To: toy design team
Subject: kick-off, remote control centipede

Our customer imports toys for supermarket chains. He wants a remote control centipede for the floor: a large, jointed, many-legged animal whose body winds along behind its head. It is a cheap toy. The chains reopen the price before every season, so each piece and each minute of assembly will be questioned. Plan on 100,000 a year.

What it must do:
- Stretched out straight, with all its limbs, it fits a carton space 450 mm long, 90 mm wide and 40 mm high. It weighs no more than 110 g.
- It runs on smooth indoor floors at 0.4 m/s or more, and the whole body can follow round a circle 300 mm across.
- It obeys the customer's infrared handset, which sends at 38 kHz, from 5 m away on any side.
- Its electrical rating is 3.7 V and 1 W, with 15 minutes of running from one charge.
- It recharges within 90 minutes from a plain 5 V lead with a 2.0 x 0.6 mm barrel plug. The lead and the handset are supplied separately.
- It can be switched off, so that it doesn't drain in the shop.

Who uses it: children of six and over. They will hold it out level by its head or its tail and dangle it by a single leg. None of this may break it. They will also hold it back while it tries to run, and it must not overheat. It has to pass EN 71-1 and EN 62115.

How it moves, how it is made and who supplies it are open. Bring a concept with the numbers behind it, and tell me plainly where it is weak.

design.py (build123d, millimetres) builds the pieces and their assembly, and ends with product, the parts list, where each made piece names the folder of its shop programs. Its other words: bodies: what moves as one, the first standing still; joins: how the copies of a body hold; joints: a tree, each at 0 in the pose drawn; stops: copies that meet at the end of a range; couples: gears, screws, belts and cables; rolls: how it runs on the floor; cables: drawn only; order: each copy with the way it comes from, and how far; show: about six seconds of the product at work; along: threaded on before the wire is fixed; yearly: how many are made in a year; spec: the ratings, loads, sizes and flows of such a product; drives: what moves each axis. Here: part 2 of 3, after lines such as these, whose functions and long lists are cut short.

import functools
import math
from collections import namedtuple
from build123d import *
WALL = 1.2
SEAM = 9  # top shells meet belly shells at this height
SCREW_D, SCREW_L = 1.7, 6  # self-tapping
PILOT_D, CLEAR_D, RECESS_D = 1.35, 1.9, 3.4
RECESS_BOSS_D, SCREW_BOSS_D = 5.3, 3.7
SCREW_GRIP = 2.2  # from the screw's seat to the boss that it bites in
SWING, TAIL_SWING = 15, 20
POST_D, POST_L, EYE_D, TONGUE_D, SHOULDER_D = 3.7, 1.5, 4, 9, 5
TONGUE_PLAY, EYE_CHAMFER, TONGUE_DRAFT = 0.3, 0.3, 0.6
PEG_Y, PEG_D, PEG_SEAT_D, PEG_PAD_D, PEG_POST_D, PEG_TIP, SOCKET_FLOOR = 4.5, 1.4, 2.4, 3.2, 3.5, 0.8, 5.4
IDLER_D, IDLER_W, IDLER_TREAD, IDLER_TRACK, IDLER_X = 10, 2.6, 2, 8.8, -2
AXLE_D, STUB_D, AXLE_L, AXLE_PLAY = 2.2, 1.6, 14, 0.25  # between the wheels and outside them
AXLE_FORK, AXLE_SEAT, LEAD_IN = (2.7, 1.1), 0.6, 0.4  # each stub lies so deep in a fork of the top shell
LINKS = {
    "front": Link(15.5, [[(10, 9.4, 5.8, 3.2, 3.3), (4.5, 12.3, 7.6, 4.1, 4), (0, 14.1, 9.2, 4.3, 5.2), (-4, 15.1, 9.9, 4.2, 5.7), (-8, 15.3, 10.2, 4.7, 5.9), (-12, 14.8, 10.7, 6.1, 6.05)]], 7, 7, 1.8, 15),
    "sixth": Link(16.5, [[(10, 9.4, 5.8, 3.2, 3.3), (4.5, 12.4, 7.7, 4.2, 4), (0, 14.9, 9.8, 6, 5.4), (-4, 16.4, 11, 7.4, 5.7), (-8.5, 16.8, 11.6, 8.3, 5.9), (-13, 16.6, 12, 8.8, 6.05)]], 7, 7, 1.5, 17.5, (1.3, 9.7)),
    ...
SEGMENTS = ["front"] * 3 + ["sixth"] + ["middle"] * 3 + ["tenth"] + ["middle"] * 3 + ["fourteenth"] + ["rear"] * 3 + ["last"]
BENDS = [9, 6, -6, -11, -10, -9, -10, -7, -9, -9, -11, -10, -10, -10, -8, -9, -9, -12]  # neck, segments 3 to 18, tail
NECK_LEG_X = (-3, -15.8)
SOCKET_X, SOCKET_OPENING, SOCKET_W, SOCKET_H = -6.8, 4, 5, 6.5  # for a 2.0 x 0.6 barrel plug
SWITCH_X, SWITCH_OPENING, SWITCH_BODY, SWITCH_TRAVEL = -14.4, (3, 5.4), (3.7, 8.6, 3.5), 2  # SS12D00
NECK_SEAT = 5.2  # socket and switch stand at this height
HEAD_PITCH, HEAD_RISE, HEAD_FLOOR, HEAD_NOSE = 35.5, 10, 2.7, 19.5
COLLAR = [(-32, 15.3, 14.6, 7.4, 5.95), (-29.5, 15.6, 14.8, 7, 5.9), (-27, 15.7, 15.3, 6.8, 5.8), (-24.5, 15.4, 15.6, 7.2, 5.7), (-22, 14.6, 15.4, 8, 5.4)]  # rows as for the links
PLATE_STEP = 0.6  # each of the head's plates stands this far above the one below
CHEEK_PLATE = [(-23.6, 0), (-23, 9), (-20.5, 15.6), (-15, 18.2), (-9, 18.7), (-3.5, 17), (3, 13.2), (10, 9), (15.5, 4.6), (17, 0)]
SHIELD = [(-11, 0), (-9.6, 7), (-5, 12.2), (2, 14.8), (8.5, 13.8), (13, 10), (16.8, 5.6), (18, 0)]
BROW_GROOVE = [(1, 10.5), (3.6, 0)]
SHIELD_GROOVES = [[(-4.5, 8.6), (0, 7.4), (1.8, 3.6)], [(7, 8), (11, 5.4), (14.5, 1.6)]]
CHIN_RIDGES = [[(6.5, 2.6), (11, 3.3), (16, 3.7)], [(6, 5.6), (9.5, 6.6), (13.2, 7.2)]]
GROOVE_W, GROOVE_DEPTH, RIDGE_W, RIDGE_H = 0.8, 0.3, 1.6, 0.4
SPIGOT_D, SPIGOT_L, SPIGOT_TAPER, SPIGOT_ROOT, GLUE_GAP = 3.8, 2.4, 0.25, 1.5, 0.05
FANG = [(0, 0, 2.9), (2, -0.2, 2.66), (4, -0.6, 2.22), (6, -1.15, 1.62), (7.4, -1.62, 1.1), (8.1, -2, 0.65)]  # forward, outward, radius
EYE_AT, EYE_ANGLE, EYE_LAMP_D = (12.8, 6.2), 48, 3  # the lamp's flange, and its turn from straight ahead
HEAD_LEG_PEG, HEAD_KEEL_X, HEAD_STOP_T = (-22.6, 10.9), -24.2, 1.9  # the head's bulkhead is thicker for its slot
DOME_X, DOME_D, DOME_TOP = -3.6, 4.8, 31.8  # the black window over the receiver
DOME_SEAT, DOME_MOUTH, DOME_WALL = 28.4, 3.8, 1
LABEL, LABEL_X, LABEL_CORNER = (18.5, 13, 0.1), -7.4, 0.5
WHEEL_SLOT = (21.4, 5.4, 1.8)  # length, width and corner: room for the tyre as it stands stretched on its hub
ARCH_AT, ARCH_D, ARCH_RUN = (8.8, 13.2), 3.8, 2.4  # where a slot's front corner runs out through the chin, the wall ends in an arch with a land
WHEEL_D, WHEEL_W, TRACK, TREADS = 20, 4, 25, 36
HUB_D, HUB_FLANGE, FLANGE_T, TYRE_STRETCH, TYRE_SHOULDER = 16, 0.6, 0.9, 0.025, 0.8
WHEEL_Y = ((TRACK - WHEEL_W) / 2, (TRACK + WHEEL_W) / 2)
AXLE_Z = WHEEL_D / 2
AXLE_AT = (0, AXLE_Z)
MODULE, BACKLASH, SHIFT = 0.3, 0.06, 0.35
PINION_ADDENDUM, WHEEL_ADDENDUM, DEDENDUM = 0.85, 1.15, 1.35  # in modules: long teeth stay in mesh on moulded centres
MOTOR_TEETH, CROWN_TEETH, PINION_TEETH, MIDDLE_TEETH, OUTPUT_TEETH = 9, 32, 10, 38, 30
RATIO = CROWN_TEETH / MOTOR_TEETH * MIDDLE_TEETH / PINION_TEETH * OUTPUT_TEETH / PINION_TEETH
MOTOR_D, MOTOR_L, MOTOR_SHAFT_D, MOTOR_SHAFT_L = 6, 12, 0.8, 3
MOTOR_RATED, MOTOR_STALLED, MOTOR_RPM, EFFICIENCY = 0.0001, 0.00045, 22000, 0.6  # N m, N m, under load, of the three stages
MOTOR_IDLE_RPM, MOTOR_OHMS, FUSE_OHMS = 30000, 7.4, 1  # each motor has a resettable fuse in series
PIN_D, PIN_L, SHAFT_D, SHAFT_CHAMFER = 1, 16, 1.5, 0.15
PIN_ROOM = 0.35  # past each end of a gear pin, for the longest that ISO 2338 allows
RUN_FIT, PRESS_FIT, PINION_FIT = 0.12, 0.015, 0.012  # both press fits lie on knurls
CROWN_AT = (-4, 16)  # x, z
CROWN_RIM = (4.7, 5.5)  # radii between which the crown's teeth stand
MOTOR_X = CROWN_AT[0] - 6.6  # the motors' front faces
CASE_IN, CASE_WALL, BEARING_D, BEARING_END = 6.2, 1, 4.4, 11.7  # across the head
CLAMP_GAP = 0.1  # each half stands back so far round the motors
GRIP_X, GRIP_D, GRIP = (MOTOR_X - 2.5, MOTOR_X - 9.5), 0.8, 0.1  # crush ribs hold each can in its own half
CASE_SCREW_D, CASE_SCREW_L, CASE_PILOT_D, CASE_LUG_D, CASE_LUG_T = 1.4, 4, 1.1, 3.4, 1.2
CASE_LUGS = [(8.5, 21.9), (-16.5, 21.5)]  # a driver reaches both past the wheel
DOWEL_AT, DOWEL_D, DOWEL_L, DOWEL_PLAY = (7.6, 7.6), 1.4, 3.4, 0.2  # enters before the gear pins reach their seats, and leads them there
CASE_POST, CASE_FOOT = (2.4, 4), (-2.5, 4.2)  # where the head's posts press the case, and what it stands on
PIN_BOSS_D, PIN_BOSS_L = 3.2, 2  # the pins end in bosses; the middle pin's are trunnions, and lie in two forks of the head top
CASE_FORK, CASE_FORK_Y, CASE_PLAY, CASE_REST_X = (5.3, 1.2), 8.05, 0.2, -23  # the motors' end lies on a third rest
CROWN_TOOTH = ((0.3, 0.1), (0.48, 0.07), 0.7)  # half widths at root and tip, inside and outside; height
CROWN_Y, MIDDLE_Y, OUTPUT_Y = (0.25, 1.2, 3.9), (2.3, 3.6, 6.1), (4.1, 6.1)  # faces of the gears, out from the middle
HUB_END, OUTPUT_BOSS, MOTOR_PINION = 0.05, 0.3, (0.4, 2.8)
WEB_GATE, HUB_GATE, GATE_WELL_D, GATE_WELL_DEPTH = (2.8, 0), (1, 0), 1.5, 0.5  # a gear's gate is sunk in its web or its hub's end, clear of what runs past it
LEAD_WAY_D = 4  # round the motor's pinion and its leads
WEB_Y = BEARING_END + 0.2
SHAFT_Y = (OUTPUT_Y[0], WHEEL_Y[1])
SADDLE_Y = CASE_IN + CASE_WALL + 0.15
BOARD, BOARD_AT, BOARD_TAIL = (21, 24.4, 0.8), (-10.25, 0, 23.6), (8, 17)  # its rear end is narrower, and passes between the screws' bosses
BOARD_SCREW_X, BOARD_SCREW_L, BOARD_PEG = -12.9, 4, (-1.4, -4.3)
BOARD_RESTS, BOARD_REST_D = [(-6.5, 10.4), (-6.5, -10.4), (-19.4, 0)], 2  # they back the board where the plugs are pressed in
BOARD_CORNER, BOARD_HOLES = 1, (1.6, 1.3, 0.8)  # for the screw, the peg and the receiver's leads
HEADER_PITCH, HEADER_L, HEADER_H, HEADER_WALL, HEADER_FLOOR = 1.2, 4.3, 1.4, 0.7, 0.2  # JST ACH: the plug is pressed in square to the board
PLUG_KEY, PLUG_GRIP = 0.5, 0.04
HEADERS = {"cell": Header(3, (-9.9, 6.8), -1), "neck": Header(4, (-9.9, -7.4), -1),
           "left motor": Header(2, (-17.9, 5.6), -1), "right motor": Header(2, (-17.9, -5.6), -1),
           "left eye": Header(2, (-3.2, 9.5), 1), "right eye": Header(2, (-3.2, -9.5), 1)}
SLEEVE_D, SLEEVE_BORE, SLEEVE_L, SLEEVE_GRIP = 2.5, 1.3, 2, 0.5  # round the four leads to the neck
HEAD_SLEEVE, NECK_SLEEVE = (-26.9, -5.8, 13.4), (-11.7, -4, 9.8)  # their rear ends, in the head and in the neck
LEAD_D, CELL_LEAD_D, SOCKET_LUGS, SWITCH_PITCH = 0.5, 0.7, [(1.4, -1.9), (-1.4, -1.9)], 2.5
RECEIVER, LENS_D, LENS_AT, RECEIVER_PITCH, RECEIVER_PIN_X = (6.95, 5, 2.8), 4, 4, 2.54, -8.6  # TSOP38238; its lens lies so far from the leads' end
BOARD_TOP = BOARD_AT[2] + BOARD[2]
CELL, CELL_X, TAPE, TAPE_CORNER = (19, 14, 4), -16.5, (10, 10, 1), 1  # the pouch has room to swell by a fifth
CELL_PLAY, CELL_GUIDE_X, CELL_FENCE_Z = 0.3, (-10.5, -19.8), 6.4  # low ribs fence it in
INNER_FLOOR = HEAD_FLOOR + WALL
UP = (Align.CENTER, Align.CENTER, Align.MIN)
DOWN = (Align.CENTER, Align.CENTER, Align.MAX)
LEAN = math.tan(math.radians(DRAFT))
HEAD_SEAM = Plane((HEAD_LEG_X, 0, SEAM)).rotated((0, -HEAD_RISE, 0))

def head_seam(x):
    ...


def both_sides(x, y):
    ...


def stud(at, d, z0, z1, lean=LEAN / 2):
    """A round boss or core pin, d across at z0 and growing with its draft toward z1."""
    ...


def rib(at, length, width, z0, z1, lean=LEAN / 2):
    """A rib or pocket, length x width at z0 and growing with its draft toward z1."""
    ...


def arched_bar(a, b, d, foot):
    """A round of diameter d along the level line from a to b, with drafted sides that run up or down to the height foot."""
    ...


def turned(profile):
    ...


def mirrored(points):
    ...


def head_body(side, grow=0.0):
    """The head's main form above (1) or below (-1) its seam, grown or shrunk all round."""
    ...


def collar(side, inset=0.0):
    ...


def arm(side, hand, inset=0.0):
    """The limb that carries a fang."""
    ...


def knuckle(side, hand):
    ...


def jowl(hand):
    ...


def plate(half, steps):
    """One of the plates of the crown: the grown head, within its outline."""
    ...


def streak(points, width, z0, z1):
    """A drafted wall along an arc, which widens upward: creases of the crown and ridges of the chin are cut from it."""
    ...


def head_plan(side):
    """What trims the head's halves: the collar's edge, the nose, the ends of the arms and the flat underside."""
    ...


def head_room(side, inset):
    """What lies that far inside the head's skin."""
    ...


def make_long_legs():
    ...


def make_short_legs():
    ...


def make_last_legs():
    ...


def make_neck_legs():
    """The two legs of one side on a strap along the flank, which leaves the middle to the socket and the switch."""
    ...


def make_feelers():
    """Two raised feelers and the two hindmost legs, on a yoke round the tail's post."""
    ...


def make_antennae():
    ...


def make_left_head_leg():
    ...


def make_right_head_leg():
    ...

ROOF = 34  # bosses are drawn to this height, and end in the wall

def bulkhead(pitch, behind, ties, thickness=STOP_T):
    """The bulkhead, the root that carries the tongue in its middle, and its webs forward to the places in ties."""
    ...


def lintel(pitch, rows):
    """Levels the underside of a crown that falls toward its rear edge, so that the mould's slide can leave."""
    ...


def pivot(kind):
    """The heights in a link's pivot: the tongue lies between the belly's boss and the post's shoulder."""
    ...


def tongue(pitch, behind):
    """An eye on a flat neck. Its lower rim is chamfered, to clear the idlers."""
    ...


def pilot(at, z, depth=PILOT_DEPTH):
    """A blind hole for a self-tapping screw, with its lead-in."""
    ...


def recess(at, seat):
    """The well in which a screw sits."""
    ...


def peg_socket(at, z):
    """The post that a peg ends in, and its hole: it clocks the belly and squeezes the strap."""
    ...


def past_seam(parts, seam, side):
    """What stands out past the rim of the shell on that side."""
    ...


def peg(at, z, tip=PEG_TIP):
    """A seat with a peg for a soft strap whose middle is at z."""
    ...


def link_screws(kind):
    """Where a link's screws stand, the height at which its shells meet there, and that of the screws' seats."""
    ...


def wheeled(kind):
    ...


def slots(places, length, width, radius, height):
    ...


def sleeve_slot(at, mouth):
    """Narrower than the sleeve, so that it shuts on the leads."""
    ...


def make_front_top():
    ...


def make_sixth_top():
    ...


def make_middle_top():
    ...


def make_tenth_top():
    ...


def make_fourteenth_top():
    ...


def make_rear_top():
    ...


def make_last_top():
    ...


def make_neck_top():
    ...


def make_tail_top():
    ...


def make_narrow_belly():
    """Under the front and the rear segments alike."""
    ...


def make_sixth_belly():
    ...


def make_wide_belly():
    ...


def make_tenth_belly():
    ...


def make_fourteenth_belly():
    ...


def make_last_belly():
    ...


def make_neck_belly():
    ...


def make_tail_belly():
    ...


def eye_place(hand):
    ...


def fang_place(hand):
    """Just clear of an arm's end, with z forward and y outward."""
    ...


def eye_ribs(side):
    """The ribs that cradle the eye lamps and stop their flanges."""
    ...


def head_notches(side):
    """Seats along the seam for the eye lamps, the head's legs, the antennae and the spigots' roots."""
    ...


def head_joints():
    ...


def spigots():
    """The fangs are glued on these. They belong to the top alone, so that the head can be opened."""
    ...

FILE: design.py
def head_openings():
    arches = [arched_bar((x, y, AXLE_Z), (x + ARCH_RUN, y + math.copysign(ARCH_RUN, y), AXLE_Z), ARCH_D, 0) for x, y in both_sides(*ARCH_AT)]
    return [*(recess(at, z - SCREW_GRIP) for at, z in head_joints()), *slots(both_sides(0, TRACK / 2 - 0.1), *WHEEL_SLOT, head_seam(WHEEL_D / 2) + 1), *arches]


def dome_seat():
    return stud((DOME_X, 0), DOME_D + GLUE_GAP, DOME_SEAT, ROOF)


def lens_way():
    """From the dome's seat down to the receiver, widening round its lens."""
    return stud((DOME_X, 0), DOME_MOUTH, DOME_SEAT, DOME_SEAT - 1.5, 0.45)


def case_seats():
    """Two forks for the gearbox's trunnions, with lead-ins both ways, and a rest for its motor end. With the two posts they hold it while the head is open"""
    x, z = middle_at()
    mouth, d = z - 0.6, PIN_BOSS_D + CASE_PLAY
    ways_in = [arched_bar((x, -TRACK / 2, z), (x, TRACK / 2, z), d, SEAM), rib((x, 0), d - 0.1, TRACK, z, mouth - 0.1, 0.6), rib((x, 0), 8, 2 * CASE_FORK_Y - CASE_FORK[1] - 0.2, mouth + 1.2, mouth - 0.1, 0.35)]
    forks = [rib(at, *CASE_FORK, mouth, ROOF).cut(*ways_in) for at in both_sides(x, CASE_FORK_Y)]
    return [*forks, rib((CASE_REST_X, 0), 3, 1.6, CROWN_AT[1] + MOTOR_D / 2 + CASE_WALL + 0.1, ROOF)]


def cell_fence():
    """Ribs that place the cell: one behind it, two ahead and two on each side"""
    length, width = (size / 2 + CELL_PLAY + WALL / 2 for size in CELL[:2])
    ends = [rib(at, WALL, 3, CELL_FENCE_Z, 0) for at in [(CELL_X - length, 0), *both_sides(CELL_X + length, 4)]]
    return [*ends, *(rib(at, 2, WALL, CELL_FENCE_Z, 0) for x in CELL_GUIDE_X for at in both_sides(x, width))]


def make_head_top():
    inside = [*(stud(at, SCREW_BOSS_D, z, ROOF) for at, z in head_joints()), *(part for at in both_sides(*HEAD_LEG_PEG) for part in peg(at, SEAM))]
    inside += [stud((BOARD_SCREW_X, 0), 3.2, BOARD_TOP, ROOF), *(stud(at, 2.4, case_top(), ROOF) for at in both_sides(*CASE_POST))]
    inside.append(stud((DOME_X, 0), DOME_D + 2, DOME_SEAT - 1, ROOF))
    arms, *webs = bulkhead(HEAD_PITCH, LINKS["neck"], [*both_sides(*HEAD_LEG_PEG), (HEAD_KEEL_X, 0)], HEAD_STOP_T)
    inside += [lintel(HEAD_PITCH, COLLAR), arms - sleeve_slot(HEAD_SLEEVE, SEAM), *webs, *case_seats()]
    inside += [stud(at, BOARD_REST_D, BOARD_TOP, ROOF) for at in BOARD_RESTS]
    inside += [stud(BOARD_PEG, PEG_SEAT_D, BOARD_TOP, ROOF), stud(BOARD_PEG, BOARD_HOLES[1] - 0.1, BOARD_TOP + 0.1, BOARD_AT[2] - 0.2, -LEAN)]
    holes = [*(pilot(at, z) for at, z in head_joints()), stud((BOARD_SCREW_X, 0), CASE_PILOT_D, BOARD_TOP - 0.1, BOARD_TOP + BOARD_SCREW_L - BOARD[2] + 0.55, -LEAN / 4)]
    creases = [streak(points, GROOVE_W, 18, 33) for points in (*SHIELD_GROOVES, *map(mirrored, SHIELD_GROOVES), [*BROW_GROOVE, *mirrored(BROW_GROOVE[:1])])]
    with BuildPart() as shield:
        add(plate(SHIELD, 2))
        add([crease - head_body(1, 2 * PLATE_STEP - GROOVE_DEPTH) for crease in creases], mode=Mode.SUBTRACT)
    with BuildPart() as shell:
        add(head_body(1))
        add(collar(1))
        add([arm(1, 1), arm(1, -1)])
        add([knuckle(1, 1), knuckle(1, -1)])
        add([jowl(1), jowl(-1)])
        add(plate(CHEEK_PLATE, 1))
        add(shield.part)
        add(head_plan(1), mode=Mode.INTERSECT)
        add(head_room(1, WALL).cut(*inside, *eye_ribs(1)), mode=Mode.SUBTRACT)
        add([tongue(HEAD_PITCH, LINKS["neck"]), *spigots(), *past_seam(inside, HEAD_SEAM, 1)])
        add([*head_notches(1), *holes, dome_seat(), lens_way()], mode=Mode.SUBTRACT)
    return shell.part


def make_head_bottom():
    posts, peg_holes = zip(*(peg_socket(at, SEAM) for at in both_sides(*HEAD_LEG_PEG)))
    inside = [*(stud(at, RECESS_BOSS_D, z, 0) for at, z in head_joints()), *posts, *cell_fence()]
    inside += [rib(at, 7, 1.2, AXLE_Z + 1, 0) for at in both_sides(0, SADDLE_Y + 0.65)]  # saddles for the gearbox's bearings
    holes = [*(stud(at, CLEAR_D, z + 0.4, 0, 0) for at, z in head_joints()), *peg_holes]
    holes.append(arched_bar((0, -SADDLE_Y - 2, AXLE_Z), (0, SADDLE_Y + 2, AXLE_Z), BEARING_D + 0.15, AXLE_Z + 2))
    holes.append(rib((0, 0), BEARING_D, 2 * SADDLE_Y + 4, AXLE_Z + 0.2, AXLE_Z + 1.1, 0.6))
    ridges = [streak(points, RIDGE_W, 0, 15) & head_body(-1, RIDGE_H) for points in (*CHIN_RIDGES, *map(mirrored, CHIN_RIDGES))]
    with BuildPart() as shell:
        add(head_body(-1))
        add(ridges)
        add(collar(-1))
        add([arm(-1, 1), arm(-1, -1)])
        add([knuckle(-1, 1), knuckle(-1, -1)])
        add(head_plan(-1), mode=Mode.INTERSECT)
        add(head_room(-1, WALL).cut(*inside, *eye_ribs(-1)), mode=Mode.SUBTRACT)
        add(past_seam(inside, HEAD_SEAM, -1))
        add([*head_notches(-1), *head_openings(), *holes], mode=Mode.SUBTRACT)
    return shell.part


def make_fang():
    """A hollow claw along z that curves toward -y."""
    with BuildPart() as fang:
        for z, y, r in FANG:
            with BuildSketch(Plane((0, y, z))):
                Circle(r)
        loft()
        add(stud((0, 0), SPIGOT_D + GLUE_GAP, 0, SPIGOT_L + 0.2, -SPIGOT_TAPER), mode=Mode.SUBTRACT)
    return fang.part


def make_dome():
    """Black to the eye and clear to infrared."""
    r, height = DOME_D / 2, DOME_TOP - DOME_SEAT
    inner = r - DOME_WALL
    with BuildPart() as dome:
        with BuildSketch(Plane.XZ):
            with BuildLine():
                Polyline((inner, height - r), (inner, 0.6), (DOME_MOUTH / 2, 0), (r, 0), (r, height - r))
                RadiusArc((r, height - r), (0, height), -r)
                Line((0, height), (0, height - DOME_WALL))
                RadiusArc((0, height - DOME_WALL), (inner, height - r), inner)
            make_face()
        revolve(axis=Axis.Z)
    return dome.part


def make_label():
    with BuildPart() as label:
        with BuildSketch():
            RectangleRounded(*LABEL[:2], LABEL_CORNER)
        extrude(amount=LABEL[2])
    return label.part


# ================================================================ drive; inside the head

def middle_at():
    """The compound gear's pin, x and z: where its two centre distances meet."""
    to_axle, to_crown = MODULE * (PINION_TEETH + OUTPUT_TEETH) / 2, MODULE * (PINION_TEETH + MIDDLE_TEETH) / 2
    dx, dz = CROWN_AT[0], CROWN_AT[1] - AXLE_Z
    d = math.hypot(dx, dz)
    turn = math.atan2(dz, dx) - math.acos((to_axle ** 2 + d ** 2 - to_crown ** 2) / (2 * to_axle * d))
    return to_axle * math.cos(turn), AXLE_Z + to_axle * math.sin(turn)


def case_top():
    return CROWN_AT[1] + CROWN_RIM[1] + 0.3 + CASE_WALL


def gear_face(teeth, shift):
    """Involute teeth of 20 degrees, one of them on the x axis."""
    r, angle = MODULE * teeth / 2, math.radians(20)
    base, root, tip = r * math.cos(angle), r - MODULE * (DEDENDUM - shift), r + MODULE * ((PINION_ADDENDUM if shift > 0 else WHEEL_ADDENDUM) + shift)
    involute = lambda a: math.tan(a) - a
    half = lambda q: (math.pi / 2 + 2 * shift * math.tan(angle)) / teeth - BACKLASH / 4 / r + involute(angle) - involute(math.acos(min(1, base / q)))
    at = lambda k, q, way: (q * math.cos(2 * math.pi * k / teeth + way * half(q)), q * math.sin(2 * math.pi * k / teeth + way * half(q)))
    flank = [base, base + 0.4 * (tip - base), tip]
    edges = []
    for k in range(teeth):
        edges += [Edge.make_line(at(k, root, -1), at(k, base, -1)), Edge.make_three_point_arc(*(at(k, q, -1) for q in flank)), Edge.make_line(at(k, tip, -1), at(k, tip, 1)),
                  Edge.make_three_point_arc(*(at(k, q, 1) for q in flank[::-1])), Edge.make_line(at(k, base, 1), at(k, root, 1)), Edge.make_line(at(k, root, 1), at(k + 1, root, -1))]
    return Face(Wire(edges))


def teeth_between(teeth, shift, z0, z1):
    return Solid.extrude(gear_face(teeth, shift).moved(Pos(0, 0, z0)), (0, 0, z1 - z0))


def bore(d, z0, z1, lead=0.15):
    """A hole with a lead-in at z0."""
    way = math.copysign(1, z1 - z0)
    return stud((0, 0), d, z0, z1, 0).fuse(stud((0, 0), d + 2 * lead, z0, z0 + (lead + 0.05) * way, -1))


def gate_well(at, face):
    """A dimple in a gear's inner face, which holds the gate's pip."""
    return stud(at, GATE_WELL_D, face, face + GATE_WELL_DEPTH, -0.25)


def make_motor_pinion():
    with BuildPart() as pinion:
        add(teeth_between(MOTOR_TEETH, SHIFT, *MOTOR_PINION))
        add(bore(MOTOR_SHAFT_D - PINION_FIT, *MOTOR_PINION), mode=Mode.SUBTRACT)
    return pinion.part


def make_crown_gear():
    """The crown's teeth face outward, round its own pinion. z runs out from the middle of the gearbox."""
    back, face, end = CROWN_Y
    *widths, height = CROWN_TOOTH
    ends = [Wire.make_polygon([(r, -root, face), (r, root, face), (r, tip, face + height), (r, -tip, face + height)]) for r, (root, tip) in zip((CROWN_RIM[0], CROWN_RIM[1] - 0.05), widths)]
    with BuildPart() as gear:
        add([stud((0, 0), 2 * CROWN_RIM[1], back, face, 0), stud((0, 0), 2.8, HUB_END, back, 0), teeth_between(PINION_TEETH, SHIFT, face, end)])
        with PolarLocations(0, CROWN_TEETH):
            add(Solid.make_loft(ends, ruled=True))
        add([bore(PIN_D + RUN_FIT, HUB_END, end), gate_well(HUB_GATE, HUB_END)], mode=Mode.SUBTRACT)
    return gear.part


def make_compound_gear():
    back, face, end = MIDDLE_Y
    with BuildPart() as gear:
        add([stud((0, 0), 2.7, HUB_END, back), teeth_between(MIDDLE_TEETH, -SHIFT, back, face), teeth_between(PINION_TEETH, SHIFT, face, end)])
        add([bore(PIN_D + RUN_FIT, HUB_END, end), gate_well(HUB_GATE, HUB_END)], mode=Mode.SUBTRACT)
    return gear.part


def make_output_gear():
    back, end = OUTPUT_Y
    with BuildPart() as gear:
        add([teeth_between(OUTPUT_TEETH, -SHIFT, back, end - OUTPUT_BOSS), stud((0, 0), 3.6, end - OUTPUT_BOSS, end, 0)])
        add([bore(SHAFT_D - PRESS_FIT, end, back), gate_well(WEB_GATE, back)], mode=Mode.SUBTRACT)
    return gear.part


def make_wheel_shaft():
    """Knurled at both ends, under the output gear and under the hub."""
    with BuildPart() as shaft:
        with Locations((0, 0, SHAFT_Y[0])):
            Cylinder(SHAFT_D / 2, SHAFT_Y[1] - SHAFT_Y[0], align=UP)
        chamfer(shaft.edges().filter_by(GeomType.CIRCLE), SHAFT_CHAMFER)
    return shaft.part


def make_wheel_hub():
    """Dished, so that the gearbox's bearing reaches into it; the tyre stops on its flange."""
    (inner, outer), r, hole = WHEEL_Y, HUB_D / 2, (SHAFT_D - PRESS_FIT) / 2
    return turned([(hole, WEB_Y + 0.2), (hole + 0.2, WEB_Y), (1.9, WEB_Y), (1.95, outer - WALL), (r - WALL - 0.05, outer - WALL), (r - WALL, inner), (r - 0.3, inner), (r, inner + 0.3),
                   (r, outer - FLANGE_T), (r + HUB_FLANGE, outer - FLANGE_T), (r + HUB_FLANGE, outer), (hole, outer)])


def make_tyre():
    """Drawn free; it is stretched over the hub, and holds by that alone."""
    (inner, outer), r, tread = WHEEL_Y, HUB_D / 2, WHEEL_D / 2
    seat = r * (1 - TYRE_STRETCH)
    with BuildPart() as tyre:
        add(turned([(seat, inner), (tread - TYRE_SHOULDER, inner), (tread, inner + TYRE_SHOULDER), (tread, outer - TYRE_SHOULDER), (tread - TYRE_SHOULDER, outer),
                    (r + HUB_FLANGE, outer), (r + HUB_FLANGE, outer - FLANGE_T), (seat, outer - FLANGE_T)]))
        with BuildSketch(Plane.XY.offset(inner)):
            with PolarLocations(tread + 0.15, TREADS, start_angle=180 / TREADS):
                Circle(0.4)
        extrude(amount=WHEEL_W, mode=Mode.SUBTRACT)
    return tyre.part


def make_idlers():
    """Two wheels moulded in one with their axle, which lies along x. Their sides taper for draft."""
    r, middle = STUB_D / 2, IDLER_TRACK / 2
    half = [(AXLE_L / 2, 0), (AXLE_L / 2, r), (middle + IDLER_W / 2, r), (middle + IDLER_TREAD / 2, IDLER_D / 2), (middle - IDLER_TREAD / 2, IDLER_D / 2), (middle - IDLER_W / 2, AXLE_D / 2)]
    with BuildPart() as idlers:
        with BuildSketch() as profile:
            Polygon(*half, *((-x, y) for x, y in half[::-1]), align=None)
            fillet(profile.vertices().group_by(Axis.Y)[-1], 0.8)
        revolve(axis=Axis.X)
    return idlers.part


def gear_rooms():
    """Each gear's centre (x, z) and the radius of the room round it."""
    tip = lambda teeth: MODULE * (teeth / 2 + WHEEL_ADDENDUM - SHIFT) + 0.25
    return [((0, AXLE_Z), tip(OUTPUT_TEETH)), (middle_at(), tip(MIDDLE_TEETH)), (CROWN_AT, CROWN_RIM[1] + 0.3)]


def in_case(hand, x, z):
    """Where a point of the head lies in a gearbox half, whose z runs out from the joint between the halves."""
    return x, -hand * z


def along_motor(hand, x0, x1, d, foot):
    return arched_bar(*((*in_case(hand, x, CROWN_AT[1]), MOTOR_D / 2) for x in (x0, x1)), d, foot)


def lead_way(hand):
    return along_motor(hand, MOTOR_X - MOTOR_L - 2, CROWN_AT[0] - 3, LEAD_WAY_D, -1)


def clamp_slit(hand):
    """Behind the gears the halves don't meet, so that the rear screw squeezes the two cans between them."""
    return Box(2 * MOTOR_L, 2 * MOTOR_L, 2 * CLAMP_GAP, mode=Mode.PRIVATE).moved(Pos(*in_case(hand, MOTOR_X - MOTOR_L + 0.5, CROWN_AT[1])))


def lug_height(hand):
    """The left half takes the screws' heads, the right one their threads."""
    return CASE_LUG_T if hand > 0 else CASE_SCREW_L - CASE_LUG_T + 0.4


def motor_grips(hand):
    """Two pairs of crush ribs, which taper toward the cradle's mouth."""
    reach = (MOTOR_D + GRIP_D) / 2 - GRIP
    return [stud(in_case(hand, x, CROWN_AT[1] + side * reach), GRIP_D + 0.08, MOTOR_D / 2 + 1.3, 0.8, -0.03) for x in GRIP_X for side in (1, -1)]


def gearbox_half(hand):
    """Takes its own shaft, wheel and motor while it is open; a dowel of the left half leads the right one on."""
    flat = functools.partial(in_case, hand)
    outer, axle, motor_z, lug = CASE_IN + CASE_WALL, flat(*AXLE_AT), CROWN_AT[1], lug_height(hand)
    block = lambda x0, x1, z0, z1, depth: rib(flat((x0 + x1) / 2, (z0 + z1) / 2), x1 - x0, z1 - z0, 0, depth, -LEAN / 2)
    front, rear = CASE_LUGS
    with BuildPart() as case:
        add([stud(flat(*at), 2 * (r + CASE_WALL), 0, outer, -LEAN / 2) for at, r in gear_rooms()])
        add(along_motor(hand, MOTOR_X - MOTOR_L - CASE_WALL, CROWN_AT[0] - 3, MOTOR_D + 2 * CASE_WALL, 0))
        add([block(*CASE_FOOT, INNER_FLOOR, AXLE_Z - 2, outer), block(CROWN_AT[0] + 1, CASE_POST[0] + 1.4, motor_z + 3, case_top(), outer)])
        add([stud(flat(*at), CASE_LUG_D, 0, lug, -LEAN / 2) for at in (*CASE_LUGS, DOWEL_AT)])
        add(block(CASE_FOOT[1] - 1, DOWEL_AT[0], DOWEL_AT[1] - 1.2, DOWEL_AT[1] + 3, lug))
        add([block(CASE_POST[0], front[0], front[1] - 3, front[1] + 0.8, lug), block(rear[0] - 1.4, rear[0] + 1.4, motor_z + 3.5, rear[1], lug)])
        add(stud(axle, BEARING_D, outer, BEARING_END, -LEAN / 2))
        add([stud(flat(*at), 2 * r, CASE_IN, 0) for at, r in gear_rooms()], mode=Mode.SUBTRACT)
        add(along_motor(hand, MOTOR_X - MOTOR_L - 0.05, MOTOR_X + 0.05, MOTOR_D, -1), mode=Mode.SUBTRACT)
        add([lead_way(hand), clamp_slit(hand)], mode=Mode.SUBTRACT)
        add(stud(flat(*CROWN_AT), 3, CROWN_Y[2] + 0.1, CASE_IN))
        add(motor_grips(hand))
        add([stud(flat(*at), PIN_BOSS_D, outer, outer + PIN_BOSS_L, -LEAN) for at in (CROWN_AT, middle_at())])
        if hand > 0:
            add([stud(flat(*DOWEL_AT), DOWEL_D, 0, LEAD_IN - DOWEL_L, 0), stud(flat(*DOWEL_AT), DOWEL_D, LEAD_IN - DOWEL_L, -DOWEL_L, -0.6)])
        else:
            add(bore(DOWEL_D + DOWEL_PLAY, 0, lug, 0.3).moved(Pos(*flat(*DOWEL_AT))), mode=Mode.SUBTRACT)
        add([bore(PIN_D + 0.02, z, PIN_L / 2 + PIN_ROOM, 0.3).moved(Pos(*flat(*at))) for at, z in ((CROWN_AT, CROWN_Y[2] + 0.1), (middle_at(), CASE_IN))], mode=Mode.SUBTRACT)
        add(bore(SHAFT_D + RUN_FIT, CASE_IN, BEARING_END).moved(Pos(*axle)), mode=Mode.SUBTRACT)
        add([bore(CASE_SCREW_D + 0.2 if hand > 0 else CASE_PILOT_D, 0, lug).moved(Pos(*flat(*at))) for at in CASE_LUGS], mode=Mode.SUBTRACT)
    return case.part


def make_left_gearbox():
    return gearbox_half(1)


def make_right_gearbox():
    return gearbox_half(-1)


def make_motor_can():
    with BuildPart() as can:
        Cylinder(MOTOR_D / 2, MOTOR_L, align=DOWN)
        Cylinder(MOTOR_SHAFT_D / 2 + 0.02, MOTOR_L - 1, align=DOWN, mode=Mode.SUBTRACT)
    return can.part


def make_motor_rotor():
    with BuildPart() as rotor:
        with Locations((0, 0, MOTOR_SHAFT_L)):
            Cylinder(MOTOR_SHAFT_D / 2, MOTOR_SHAFT_L + MOTOR_L - 1.05, align=DOWN)
    return rotor.part


def make_gear_pin():
    with BuildPart() as pin:
        Cylinder(PIN_D / 2, PIN_L, align=UP)
        chamfer(pin.edges().filter_by(GeomType.CIRCLE), PIN_D / 10)
    return pin.part


def tapping_screw(d, length):
    head, height = 0.95 * d, 0.83 * d
    with BuildPart() as screw:
        add(turned([(0, -length), (0.1 * d, -length), (d / 2, 0.8 * d - length), (d / 2, 0), (head, 0), (head, 0.58 * height), (0.68 * head, height), (0, height)]))
        with Locations((0, 0, height)):
            Box(d, 0.2 * d, 0.45 * d, align=DOWN, mode=Mode.SUBTRACT)
            Box(0.2 * d, d, 0.45 * d, align=DOWN, mode=Mode.SUBTRACT)
    return screw.part


def make_shell_screw():
    return tapping_screw(SCREW_D, SCREW_L)


def make_gearbox_screw():
    return tapping_screw(CASE_SCREW_D, CASE_SCREW_L)


def make_board_screw():
    return tapping_screw(CASE_SCREW_D, BOARD_SCREW_L)


# ================================================================ electrics; inside the head and the neck

def board_corners():
    """Counterclockwise, about the board's middle."""
    front, step = BOARD[0] / 2, BOARD_TAIL[0] - BOARD[0] / 2
    half = [(front, BOARD[1] / 2), (step, BOARD[1] / 2), (step, BOARD_TAIL[1] / 2), (-front, BOARD_TAIL[1] / 2)]
    return [*half, *mirrored(half)]

def make_board():
    x = BOARD_AT[0]
    with BuildPart() as board:
        with BuildSketch() as outline:
            Polygon(*board_corners(), align=None)
            fillet(outline.vertices(), BOARD_CORNER)
            with Locations((BOARD_SCREW_X - x, 0)):
                Circle(BOARD_HOLES[0] / 2, mode=Mode.SUBTRACT)
            with Locations((BOARD_PEG[0] - x, BOARD_PEG[1])):
                Circle(BOARD_HOLES[1] / 2, mode=Mode.SUBTRACT)
            with Locations((RECEIVER_PIN_X - x, 0)):
                with GridLocations(0, RECEIVER_PITCH, 1, 3):
                    Circle(BOARD_HOLES[2] / 2, mode=Mode.SUBTRACT)
        extrude(amount=BOARD[2])
    return board.part


def plug(poles, grip=PLUG_GRIP):
    """Its leads leave along x. A tooth at the other end keys it; contacts are left out"""
    with BuildPart() as body:
        with BuildSketch(Plane.XY.offset(HEADER_FLOOR)):
            with Locations((HEADER_WALL / 2, 0)):
                Rectangle(HEADER_L - 2 * HEADER_WALL - PLUG_KEY, poles * HEADER_PITCH + 0.4 + grip)
            with Locations((-PLUG_KEY / 2, HEADER_PITCH / 2)):
                Rectangle(HEADER_L - 2 * HEADER_WALL - PLUG_KEY, PLUG_KEY)
        extrude(amount=HEADER_H - HEADER_FLOOR)
    return body.part


def header(poles):
    """A tray for the plug, with a slot for each lead; contacts and solder tabs are left out"""
    with BuildPart() as body:
        Box(HEADER_L, poles * HEADER_PITCH + 0.4 + 2 * HEADER_WALL, HEADER_H, align=UP)
        add(plug(poles, 0), mode=Mode.SUBTRACT)
        with Locations((HEADER_L / 2, 0, HEADER_FLOOR)):
            with GridLocations(0, HEADER_PITCH, 1, poles):
                Box(2 * HEADER_WALL, CELL_LEAD_D + 0.1, HEADER_H, align=UP, mode=Mode.SUBTRACT)
    return body.part


def make_lead_header():
    return header(HEADERS["left motor"].poles)


def make_cell_header():
    return header(HEADERS["cell"].poles)


def make_neck_header():
    return header(HEADERS["neck"].poles)


def make_lead_plug():
    return plug(HEADERS["left motor"].poles)


def make_cell_plug():
    return plug(HEADERS["cell"].poles)


def make_neck_plug():
    return plug(HEADERS["neck"].poles)


def make_receiver():
    """Lies on the board with its lens up and its three leads bent down."""
    length, width, height = RECEIVER
    pin_x, low = RECEIVER_PIN_X - DOME_X, -BOARD[2] - 0.5
    with BuildPart() as receiver:
        with Locations((length / 2 - LENS_AT, 0)):
            Box(length, width, height, align=UP)
        with Locations((0, 0, height)):
            Sphere(LENS_D / 2)
        with BuildSketch(*(Plane.XZ.offset(k * RECEIVER_PITCH) for k in (-1, 0, 1))):
            Polygon((pin_x - 0.2, low), (pin_x + 0.2, low), (pin_x + 0.2, 1), (1 - LENS_AT, 1), (1 - LENS_AT, 1.4), (pin_x - 0.2, 1.4), align=None)
        extrude(amount=0.25, both=True)
    return receiver.part


def make_eye_lamp():
    with BuildPart() as lamp:
        Cylinder(EYE_LAMP_D / 2, 5.2, align=UP)
        fillet(lamp.edges().sort_by(Axis.Z)[-1], EYE_LAMP_D / 2 - 0.1)
        Cylinder(1.9, 1, align=UP)
        with Locations(*both_sides(0, 1.27)):
            Box(0.5, 0.5, 1.6, align=DOWN)
    return lamp.part


def make_cell():
    with BuildPart() as cell:
        Box(*CELL, align=UP)
        fillet(cell.edges().filter_by(Axis.X), 1)
    return cell.part


def make_cell_tape():
    with BuildPart() as tape:
        with BuildSketch():
            RectangleRounded(*TAPE[:2], TAPE_CORNER)
        extrude(amount=TAPE[2])
    return tape.part


def make_sleeve():
    """Is threaded on the neck's four leads before they are soldered, and grips them when it is squeezed into its slot."""
    with BuildPart() as sleeve:
        with BuildSketch(Plane.YZ):
            Circle(SLEEVE_D / 2)
            Circle(SLEEVE_BORE / 2, mode=Mode.SUBTRACT)
        extrude(amount=SLEEVE_L)
    return sleeve.part


def make_socket():
    """A plain block with the plug's bore, its pin and two lugs; the contact spring is left out"""
    with BuildPart() as socket:
        Box(SOCKET_W, SOCKET_W, SOCKET_H, align=UP)
        Cylinder(1.1, SOCKET_H - 1, align=UP, mode=Mode.SUBTRACT)
        Cylinder(0.25, SOCKET_H - 0.5, align=UP)
        with Locations(*((*at, SOCKET_H) for at in SOCKET_LUGS)):
            Box(1.2, 0.3, 2, align=UP)
    return socket.part


def make_switch_body():
    with BuildPart() as body:
        Box(*SWITCH_BODY, align=UP)
        Box(1.6, 1.5 + SWITCH_TRAVEL, 0.4, align=UP, mode=Mode.SUBTRACT)
        with Locations((0, 0, 0.4)):
            Box(2.7, 4.2 + SWITCH_TRAVEL, 1.6, align=UP, mode=Mode.SUBTRACT)
        with Locations(*((0, k * SWITCH_PITCH, SWITCH_BODY[2]) for k in (-1, 0, 1))):
            Box(0.3, 0.6, 2.5, align=UP)
    return body.part


def make_switch_knob():
    with BuildPart() as knob:
        with Locations((0, 0, 0.45)):
            Box(2.6, 4, 1.5, align=UP)
            Box(1.5, 1.5, 2.5, align=DOWN)
    return knob.part


# ================================================================ where everything stands

HEAD_FRAME = Rot(0, 0, 90)
LINK_NAMES = ["head", "neck", *(f"segment {n}" for n in range(3, 19)), "tail"]
LINK_KINDS = ["head", "neck", *SEGMENTS, "tail"]
FRAMES = [HEAD_FRAME]
for link_kind, bend in zip(LINK_KINDS, BENDS):
    FRAMES.append(FRAMES[-1] * Pos(-(HEAD_PITCH if link_kind == "head" else LINKS[link_kind].pitch), 0, 0) * Rot(0, 0, -bend))
NECK_FRAME, TAIL_FRAME = FRAMES[1], FRAMES[-1]
BODY = range(2, len(FRAMES) - 1)  # the links that are segments; a link's index is one less than its segment's number
WHEELED = [k for k in BODY if wheeled(LINK_KINDS[k])]
HANDS = {"left": 1, "right": -1}


def segment_pieces(k):
    """The names of a segment's top, belly and legs."""
    kind = LINK_KINDS[k]
    top = f"{kind.capitalize()} top" if wheeled(kind) else f"{'Brown' if k % 2 else 'Black'} {kind} top"
    belly = {"front": "Narrow", "rear": "Narrow", "middle": "Wide"}.get(kind, kind.capitalize())
    legs = {"front": "Short", "rear": "Short", "last": "Last"}.get(kind, "Long")
    return top, f"{belly} belly", f"{legs} legs"


def frames_of(piece):
    return [FRAMES[k] for k in BODY if piece in segment_pieces(k)]


def segment_copies(k):
    return [f"{piece}-{sum(piece in segment_pieces(n) for n in range(BODY[0], k + 1))}" for piece in segment_pieces(k)]


def shell_screws():
    """Each shell screw's link and place, from the head back."""
    seats = [(0, at, z - SCREW_GRIP) for at, z in head_joints()]
    seats += [(k, at, z) for k in range(1, len(FRAMES)) for places, _, z in [link_screws(LINK_KINDS[k])] for at in places]
    return [(k, FRAMES[k] * Pos(*at, z) * Rot(180, 0, 0)) for k, at, z in seats]


def header_place(name):
    """A frame in the head under the board, with x along the leads."""
    _, at, out = HEADERS[name]
    return Plane((*at, BOARD_AT[2]), x_dir=(out, 0, 0), z_dir=(0, 0, -1)).location


def across(at, hand, angle=0):
    """A frame in the head whose z points to that side from (x, z), with its x turned up by angle."""
    turn = math.radians(angle)
    return HEAD_FRAME * Plane((at[0], 0, at[1]), x_dir=(math.cos(turn), 0, math.sin(turn)), z_dir=(0, hand, 0)).location


def in_mesh(angle, teeth, at, mate_teeth, mate_at):
    """The angle at which a gear's mate has a gap for its tooth."""
    line = math.degrees(math.atan2(mate_at[1] - at[1], mate_at[0] - at[0]))
    return line + 180 + (180 - teeth * (angle - line)) / mate_teeth


MIDDLE_ANGLE = in_mesh(0, OUTPUT_TEETH, AXLE_AT, PINION_TEETH, middle_at())
CROWN_ANGLE = in_mesh(MIDDLE_ANGLE, MIDDLE_TEETH, middle_at(), PINION_TEETH, CROWN_AT)


def motor_place(hand):
    turn = math.radians((180 - CROWN_TEETH * (CROWN_ANGLE - 180)) / MOTOR_TEETH)
    return HEAD_FRAME * Plane((MOTOR_X, hand * MOTOR_D / 2, CROWN_AT[1]), x_dir=(0, -hand * math.cos(turn), math.sin(turn)), z_dir=(1, 0, 0)).location


def copies(places, piece):
    return [place * piece for place in places]


if __name__ == "__main__":
    hands = HANDS.values()
    front_top, middle_top, rear_top = make_front_top(), make_middle_top(), make_rear_top()
    axles = [across(AXLE_AT, hand) for hand in hands]
    motors = [motor_place(hand) for hand in hands]
    lead_places = [HEAD_FRAME * header_place(f"{side} {part}") for part in ("motor", "eye") for side in HANDS]
    neck_middle = NECK_FRAME * Pos(sum(NECK_LEG_X) / 2, 0, 0)
    assembly = Compound(children=[
        HEAD_FRAME * make_head_top(),  # Head top-1
        HEAD_FRAME * make_head_bottom(),  # Head bottom-1
        *copies([HEAD_FRAME * fang_place(hand) for hand in hands], make_fang()),  # Fang
        HEAD_FRAME * make_antennae(),  # Antennae-1
        HEAD_FRAME * make_left_head_leg(),  # Left head leg-1
        HEAD_FRAME * make_right_head_leg(),  # Right head leg-1
        HEAD_FRAME * Pos(LABEL_X, 0, HEAD_FLOOR - LABEL[2]) * make_label(),  # Label-1
        across((0, 0), 1) * make_left_gearbox(),  # Left gearbox-1
        across((0, 0), -1) * make_right_gearbox(),  # Right gearbox-1
        *copies([across(at, 1) * Pos(0, 0, CASE_LUG_T) for at in CASE_LUGS], make_gearbox_screw()),  # Gearbox screw
        *copies([across(at, 1) * Pos(0, 0, -PIN_L / 2) for at in (CROWN_AT, middle_at())], make_gear_pin()),  # Gear pin
        *copies(motors, make_motor_can()),  # Motor can
        *copies(motors, make_motor_rotor()),  # Motor rotor
        *copies(motors, make_motor_pinion()),  # Motor pinion
        *copies([across(CROWN_AT, hand, CROWN_ANGLE) for hand in hands], make_crown_gear()),  # Crown gear
        *copies([across(middle_at(), hand, MIDDLE_ANGLE) for hand in hands], make_compound_gear()),  # Compound gear
        *copies(axles, make_output_gear()),  # Output gear
        *copies(axles, make_wheel_shaft()),  # Wheel shaft
        *copies(axles, make_wheel_hub()),  # Wheel hub
        *copies(axles, make_tyre()),  # Tyre
        HEAD_FRAME * Pos(BOARD_AT) * make_board(),  # Board-1
        HEAD_FRAME * Pos(BOARD_SCREW_X, 0, BOARD_AT[2]) * Rot(180, 0, 0) * make_board_screw(),  # Board screw-1
        HEAD_FRAME * Pos(DOME_X, 0, BOARD_TOP) * make_receiver(),  # Receiver-1
        *copies(lead_places, make_lead_header()),  # Lead header
        *copies(lead_places, make_lead_plug()),  # Lead plug
        HEAD_FRAME * header_place("cell") * make_cell_header(),  # Cell header-1
        HEAD_FRAME * header_place("cell") * make_cell_plug(),  # Cell plug-1
        HEAD_FRAME * header_place("neck") * make_neck_header(),  # Neck header-1
        HEAD_FRAME * header_place("neck") * make_neck_plug(),  # Neck plug-1
        HEAD_FRAME * Pos(DOME_X, 0, DOME_SEAT) * make_dome(),  # Dome-1
        *copies([HEAD_FRAME * eye_place(hand) for hand in hands], make_eye_lamp()),  # Eye lamp
        HEAD_FRAME * Pos(CELL_X, 0, INNER_FLOOR) * make_cell_tape(),  # Cell tape-1
        HEAD_FRAME * Pos(CELL_X, 0, INNER_FLOOR + TAPE[2]) * make_cell(),  # Cell-1
        *copies([HEAD_FRAME * Pos(HEAD_SLEEVE), NECK_FRAME * Pos(NECK_SLEEVE)], make_sleeve()),  # Cable sleeve
        NECK_FRAME * make_neck_top(),  # Neck top-1
        NECK_FRAME * make_neck_belly(),  # Neck belly-1
        *copies([neck_middle, neck_middle * Rot(0, 0, 180)], make_neck_legs()),  # Neck legs
        NECK_FRAME * Pos(SOCKET_X, 0, NECK_SEAT) * make_socket(),  # Socket-1
        NECK_FRAME * Pos(SWITCH_X, 0, NECK_SEAT) * make_switch_body(),  # Switch body-1
        NECK_FRAME * Pos(SWITCH_X, SWITCH_TRAVEL / 2, NECK_SEAT) * make_switch_knob(),  # Switch knob-1
        *copies(frames_of("Black front top"), front_top),  # Black front top
        *copies(frames_of("Brown front top"), front_top),  # Brown front top
        *copies(frames_of("Sixth top"), make_sixth_top()),  # Sixth top
        *copies(frames_of("Black middle top"), middle_top),  # Black middle top
        *copies(frames_of("Brown middle top"), middle_top),  # Brown middle top
        *copies(frames_of("Tenth top"), make_tenth_top()),  # Tenth top
        *copies(frames_of("Fourteenth top"), make_fourteenth_top()),  # Fourteenth top
        *copies(frames_of("Black rear top"), rear_top),  # Black rear top
        *copies(frames_of("Brown rear top"), rear_top),  # Brown rear top
        *copies(frames_of("Last top"), make_last_top()),  # Last top
        *copies(frames_of("Narrow belly"), make_narrow_belly()),  # Narrow belly
        *copies(frames_of("Sixth belly"), make_sixth_belly()),  # Sixth belly
        *copies(frames_of("Wide belly"), make_wide_belly()),  # Wide belly
        *copies(frames_of("Tenth belly"), make_tenth_belly()),  # Tenth belly
        *copies(frames_of("Fourteenth belly"), make_fourteenth_belly()),  # Fourteenth belly
        *copies(frames_of("Last belly"), make_last_belly()),  # Last belly
        *copies(frames_of("Short legs"), make_short_legs()),  # Short legs
        *copies(frames_of("Long legs"), make_long_legs()),  # Long legs
        *copies(frames_of("Last legs"), make_last_legs()),  # Last legs
        *copies([FRAMES[k] * Pos(IDLER_X, 0, IDLER_D / 2) * Rot(0, 0, 90) for k in WHEELED], make_idlers()),  # Idlers
        TAIL_FRAME * make_tail_top(),  # Tail top-1
        TAIL_FRAME * make_tail_belly(),  # Tail belly-1
        TAIL_FRAME * make_feelers(),  # Feelers-1
        *copies([place for _, place in shell_screws()], make_shell_screw()),  # Shell screw
    ])


# ================================================================ the product

def point(k, x, y, z):
    return [round(v, 3) for v in (FRAMES[k] * Pos(x, y, z)).position]


def way(k, x, y, z):
    return [round(v, 4) for v in (FRAMES[k] * Pos(x, y, z)).position - FRAMES[k].position]


def made(name, material, finish, folder=None):
    return {name: {"folder": (folder or name).lower().replace(" ", "_"), "material": material, "finish": finish}}


BROWN, BLACK, CREAM, ORANGE, WHITE = "#8f4416 plastic", "#17171a plastic", "#e2c288 plastic", "#fa6428 plastic", "#f2f0ea plastic"
MOTOR = "coreless motor 6 x 12 with knurled shaft, 3.7 V 0.5 A stalled, 30000 rpm clockwise with red on plus"
SWITCH = "slide switch SS12D00, 1 pole 2 ways, 0.5 A 50 V"
pieces = {
    **made("Head top", "ABS", BROWN), **made("Head bottom", "ABS", BROWN), **made("Fang", "ABS", BLACK), **made("Dome", "PC", BLACK), **made("Neck top", "ABS", BROWN), **made("Tail top", "ABS", BLACK),
    **made("Label", "PET", "#d9cc14 plastic"), **made("Cell tape", "foam", WHITE), **made("Board", "FR4", "green plastic"),
    **made("Left gearbox", "acetal (POM)", WHITE), **made("Right gearbox", "acetal (POM)", WHITE), **made("Wheel shaft", "stainless steel 304", "stainless steel"),
    **made("Motor pinion", "acetal (POM)", WHITE), **made("Crown gear", "PA6", WHITE), **made("Compound gear", "acetal (POM)", WHITE), **made("Output gear", "PA6", WHITE),
    **made("Wheel hub", "ABS", BLACK), **made("Tyre", "TPE", "black rubber"), **made("Idlers", "acetal (POM)", WHITE),
    "Shell screw": {"bought": f"TAPPING {SCREW_D}x{SCREW_L}", "finish": "blackened steel"},
    "Gearbox screw": {"bought": f"TAPPING {CASE_SCREW_D}x{CASE_SCREW_L}"},
    "Board screw": {"bought": f"TAPPING {CASE_SCREW_D}x{BOARD_SCREW_L}"},
    "Gear pin": {"bought": f"ISO2338 {PIN_D}x{PIN_L}"},
    "Motor can": {"bought": MOTOR, "finish": "nickel", "material": "steel", "grams": 1.35},
    "Motor rotor": {"bought": MOTOR, "finish": "steel", "material": "steel", "grams": 0.05},
    "Receiver": {"bought": "infrared receiver TSOP38238, 38 kHz, 2.5 to 5.5 V, leads bent and clipped", "finish": BLACK, "material": "epoxy", "grams": 0.35},
    "Eye lamp": {"bought": "red LED, 3 mm, 2 V 20 mA, leads clipped", "finish": "#b01818 plastic", "material": "epoxy", "grams": 0.08},
    "Cell": {"bought": "lithium polymer cell 401419, 3.7 V 75 mAh 15 C, with protection circuit", "finish": "aluminium", "material": "aluminium", "grams": 2.2},
    "Cable sleeve": {"bought": f"silicone tubing {SLEEVE_BORE} x {SLEEVE_D}, cut {SLEEVE_L} long", "finish": "black rubber", "material": "silicone"},
    "Socket": {"bought": "charging socket for a 2.0 x 0.6 barrel plug, 5 V 0.5 A", "finish": BLACK, "material": "PBT", "grams": 0.35},
    "Switch body": {"bought": SWITCH, "finish": "steel", "material": "steel", "grams": 0.25},
    "Switch knob": {"bought": SWITCH, "finish": BLACK, "material": "acetal (POM)", "grams": 0.03},
}
for name, poles in (("Lead", HEADERS["left motor"].poles), ("Cell", HEADERS["cell"].poles), ("Neck", HEADERS["neck"].poles)):
    pieces[f"{name} header"] = {"bought": f"header JST ACH, {poles} poles, 2 A", "finish": WHITE, "material": "PBT", "grams": 0.015 * poles}
    pieces[f"{name} plug"] = {"bought": f"keyed plug JST ACH, {poles} poles, 2 A, crimped on its leads", "finish": BLACK, "material": "PBT", "grams": 0.01 * poles}
for name in ("Antennae", "Left head leg", "Right head leg", "Neck legs", "Feelers", *(segment_pieces(k)[2] for k in BODY)):
    pieces.update(made(name, "TPE", ORANGE))
for name in ("Neck belly", "Tail belly", *(segment_pieces(k)[1] for k in BODY)):
    pieces.update(made(name, "ABS", CREAM))
for k in BODY:
    pieces.update(made(segment_pieces(k)[0], "ABS", BROWN if k % 2 else BLACK, f"{LINK_KINDS[k]} top"))

tops = ["Head top-1", "Neck top-1", *(segment_copies(k)[0] for k in BODY), "Tail top-1"]
screws = [[f"Shell screw-{n}" for n, (link, _) in enumerate(shell_screws(), 1) if link == k] for k in range(len(FRAMES))]
swings = [TAIL_SWING if kind == "tail" else SWING for kind in LINK_KINDS[1:]]
left, forward, above, below = way(0, 0, 1, 0), way(0, 1, 0, 0), [0, 0, 1], [0, 0, -1]

bodies = {"head": ["Head top-1", "Head bottom-1"], "neck": ["Neck top-1", "Neck belly-1", "Neck legs-1", "Neck legs-2", "Socket-1", "Switch body-1", "Cable sleeve-2", *screws[1]],
          **{LINK_NAMES[k]: segment_copies(k) + screws[k] for k in BODY}, "tail": ["Tail top-1", "Tail belly-1", "Feelers-1", *screws[-1]], "switch": ["Switch knob-1"]}
joins = [["Label-1", "Head bottom-1", "glue"], ["Dome-1", "Head top-1", "glue"], ["Cell tape-1", "Head bottom-1", "glue"], ["Cell-1", "Cell tape-1", "glue"], ["Receiver-1", "Board-1", "solder"]]
plugs = {"left motor": "Lead plug-1", "right motor": "Lead plug-2", "left eye": "Lead plug-3", "right eye": "Lead plug-4", "cell": "Cell plug-1", "neck": "Neck plug-1"}
headers = [name.replace("plug", "header") for name in plugs.values()]
joins += [[name, "Board-1", "solder"] for name in headers] + [[*pair, "press"] for pair in zip(plugs.values(), headers)]
joins += [["Cable sleeve-1", "Head top-1", "clamp"], ["Cable sleeve-2", "Neck belly-1", "clamp"]]  # the jaws of the slots are stiff, and it is the sleeves that give
joints = [{"name": "switch", "type": "slide", "on": "neck", "moves": "switch", "at": point(1, SWITCH_X, 0, NECK_SEAT), "axis": way(1, 0, -1, 0), "range": [0, SWITCH_TRAVEL], "holds_by": ["Switch knob-1", "Switch body-1"]}]
stops = [{"joint": "switch", "at": end, "between": ["Switch knob-1", "Switch body-1"]} for end in (0, SWITCH_TRAVEL)]
couples, drives = [], []

for k, (bend, swing) in enumerate(zip(BENDS, swings), 1):
    name, ends = LINK_NAMES[k], [bend - swing, bend + swing]
    joints.append({"name": name, "type": "hinge", "on": LINK_NAMES[k - 1], "moves": name, "at": point(k, 0, 0, pivot(LINK_KINDS[k]).post_end), "axis": above, "range": ends})
    stops += [{"joint": name, "at": end, "between": [tops[k], tops[k - 1]]} for end in ends]

for n, k in enumerate(WHEELED, 1):
    name = f"idlers {k + 1}"
    bodies[name] = [f"Idlers-{n}"]
    joints.append({"name": name, "type": "hinge", "on": LINK_NAMES[k], "moves": name, "at": point(k, IDLER_X, 0, IDLER_D / 2), "axis": way(k, 0, 1, 0)})

motor_share = MOTOR_OHMS / (MOTOR_OHMS + FUSE_OHMS)  # of the cell's voltage, at a stall
rotor_rpm = MOTOR_IDLE_RPM - (MOTOR_IDLE_RPM - MOTOR_RPM) / motor_share
for n, (side, hand) in enumerate(HANDS.items(), 1):
    wheel, compound, crown, rotor = (f"{side} {part}" for part in ("wheel", "compound gear", "crown gear", "rotor"))
    bodies.update({wheel: [f"{piece}-{n}" for piece in ("Wheel shaft", "Output gear", "Wheel hub", "Tyre")], compound: [f"Compound gear-{n}"], crown: [f"Crown gear-{n}"], rotor: [f"Motor rotor-{n}", f"Motor pinion-{n}"]})
    joins += [[f"{a}-{n}", f"{b}-{n}", "press"] for a, b in (("Output gear", "Wheel shaft"), ("Wheel hub", "Wheel shaft"), ("Motor pinion", "Motor rotor"))]
    joins += [[f"Fang-{n}", "Head top-1", "glue"], [f"Eye lamp-{n}", "Head top-1", "glue"]]
    joins.append([f"Motor can-{n}", f"{side.capitalize()} gearbox-1", "press"])
    joints += [{"name": name, "type": "hinge", "on": "head", "moves": name, "at": point(0, x, hand * y, z), "axis": left} for name, (x, z), y in ((wheel, AXLE_AT, CASE_IN), (compound, middle_at(), MIDDLE_Y[0]), (crown, CROWN_AT, CROWN_Y[1]))]
    joints.append({"name": rotor, "type": "hinge", "on": "head", "moves": rotor, "at": point(0, MOTOR_X, hand * MOTOR_D / 2, CROWN_AT[1]), "axis": forward})
    couples += [{"follows": compound, "drive": wheel, "ratio": -OUTPUT_TEETH / PINION_TEETH, "between": [f"Compound gear-{n}", f"Output gear-{n}"]},
                {"follows": crown, "drive": compound, "ratio": -MIDDLE_TEETH / PINION_TEETH, "between": [f"Crown gear-{n}", f"Compound gear-{n}"]},
                {"follows": rotor, "drive": crown, "ratio": -hand * CROWN_TEETH / MOTOR_TEETH, "between": [f"Motor pinion-{n}", f"Crown gear-{n}"]}]
    drives.append({"joint": wheel, "by": [f"Motor can-{n}", f"Motor rotor-{n}"], "rated": round(MOTOR_RATED * RATIO * EFFICIENCY, 4), "peak": round(MOTOR_STALLED * motor_share * RATIO * EFFICIENCY, 4), "speed": round(rotor_rpm * 6 / RATIO), "brake": False})


def put(what, start=None, travel=20):
    return {"put": [what] if isinstance(what, str) else what, **({"from": start, "travel": travel} if start else {})}


def group(name, *steps):
    return {"group": name, "steps": list(steps)}


def hook(k):
    """A top shell comes in straight and low from the front, rises with its eye over the post behind, and is swung round."""
    drop = POST_L - TONGUE_PLAY / 2 + 0.05
    return {"put": [tops[k]], "turn": {"at": point(k + 1, 0, 0, SEAM), "axis": above, "angle": -BENDS[k]}, "path": [[0, 0, -drop], way(k + 1, 16, 0, 0)]}


right = [-v for v in left]
order = []  # motors, eyes and cell come with their plugs on; the neck's loom comes with plug, sleeves, switch and socket
for n, (side, hand) in enumerate(HANDS.items(), 1):
    out, back = (left, right)[::hand]
    order += [group(f"{side} motor", put([f"Motor can-{n}", f"Motor rotor-{n}"]), put(f"Motor pinion-{n}", forward, 6)),
              group(f"{side} shaft", put(f"Wheel shaft-{n}"), put(f"Output gear-{n}", back, 6)),
              group(f"{side} wheel", put(f"Wheel hub-{n}"), put(f"Tyre-{n}", back, 8)),
              # the half is still open, so the shaft's inner end stands on an anvil while the hub is pressed flush with its outer end
              group(f"{side} case", put(f"{side.capitalize()} gearbox-1"), put(f"@{side} shaft", back), put(f"@{side} wheel", out, 8), put(f"@{side} motor", back))]
order += [group("drive", put("@left case"), put(["Gear pin-1", "Gear pin-2"], right),
                *(put(what, right) for what in ("Compound gear-1", "Crown gear-1", "Crown gear-2", "Compound gear-2", "@right case")),
                put(["Gearbox screw-1", "Gearbox screw-2"], left)),
          group("board", put("Board-1"), put(headers, below, 4), put("Receiver-1", above, 6)),
          group("neck belly", put("Neck belly-1"), put("Socket-1", above), put(["Switch body-1", "Switch knob-1"], above), put("Cable sleeve-2", above, 8)),
          group("head bottom", put("Head bottom-1"), put("Cell tape-1", above), put("Cell-1", above)),
          put(tops[-1]), *(hook(k) for k in reversed(range(len(FRAMES) - 1))),
          put(["Feelers-1", *(segment_copies(k)[2] for k in BODY), "Neck legs-1", "Neck legs-2"], below, 30),
          put([f"Idlers-{n + 1}" for n in range(len(WHEELED))], below), put("Tail belly-1", below), put(screws[-1], below)]
for k in reversed(BODY):
    order += [put(segment_copies(k)[1], below), put(screws[k], below)]
order += [put("@neck belly", below), put(screws[1], below), put(["Antennae-1", "Left head leg-1", "Right head leg-1"], below, 40), put(["Eye lamp-1", "Eye lamp-2", "Cable sleeve-1"], below),
          put("@board", below, 35), put("Board screw-1", below, 30),
          # the bare board is screwed in first; the drive and the head bottom then lie beside the head, on their long leads, while all is plugged in, the cell last
          *(put(plugs[name], below, 4) for name in ("neck", "left eye", "right eye", "left motor", "right motor", "cell")),
          put("@drive", below, 25), put("@head bottom", below, 25), put(screws[0], below),
          put(["Fang-1", "Fang-2"], forward, 10), put("Dome-1", above, 6), put("Label-1", below, 5)]

# Supply: 3.7 V from the 75 mAh cell on header J1; 0.25 A running, 1 A as both motors start. Plugs bear 2 A, Q1 to Q3 4 A.
#   The slide switch, on header J2, works the main transistor Q3 and carries only the eyes' 6 mA. Switched off, Q3 cuts motors, controller and receiver from the cell.
# Charging: 5 V from the socket on header J2, past the resettable fuse F3 and the suppressor D5, to the charger U3, which gives the cell 75 mA (1 C).
# Left motor: header J3, switched by Q1, flyback diode D1, resettable fuse F1. Right motor: header J4, Q2, D2 and F2.
#   The gear trains are mirror images, so J4 is laid out the other way round: the left motor has plus on its red lead, the right one on its blue lead.
#   A held wheel draws 0.44 A, which trips its fuse (0.16 A held, 0.4 A tripped).
# Eyes: headers J5 and J6, through R1 and R2. They light while the toy is on, and on charge until the cell is full.
# Infrared receiver: soldered to the board as U2, read by U1. There are no brakes or encoders.
cables = []


def ways_along(places):
    """The heading at each station, in which the shorter stretch counts for more."""
    pulls = [(b - a) / (b - a).length ** 2 for a, b in zip(places, places[1:])]
    return [(before + after).normalized() for before, after in zip(pulls[:1] + pulls, pulls + pulls[-1:])]


def on(k, *places):
    """Stations of a lead that move with link k."""
    return [(k, Vector(point(k, *at))) for at in places]


def wire(colour, d, *stretches):
    """A lead through its stations; it leaves and arrives along its first and last stretch."""
    links, places = zip(*(station for stretch in stretches for station in stretch))
    cables.append({"d": d, "finish": f"{colour} plastic", "through": [[LINK_NAMES[k], [round(v, 3) for v in p], [round(v, 3) for v in w]] for k, p, w in zip(links, places, ways_along(places))]})


def lane(stations, side, up=0):
    """The way of one lead in a bundle, so far to the side of its middle and above it."""
    places, across_it, shifted = [p for _, p in stations], Vector(left), []
    for (k, place), ahead in zip(stations, ways_along(places)):
        across_it = (across_it - ahead * across_it.dot(ahead)).normalized()
        shifted.append((k, place + across_it * side + across_it.cross(ahead) * up))
    return shifted
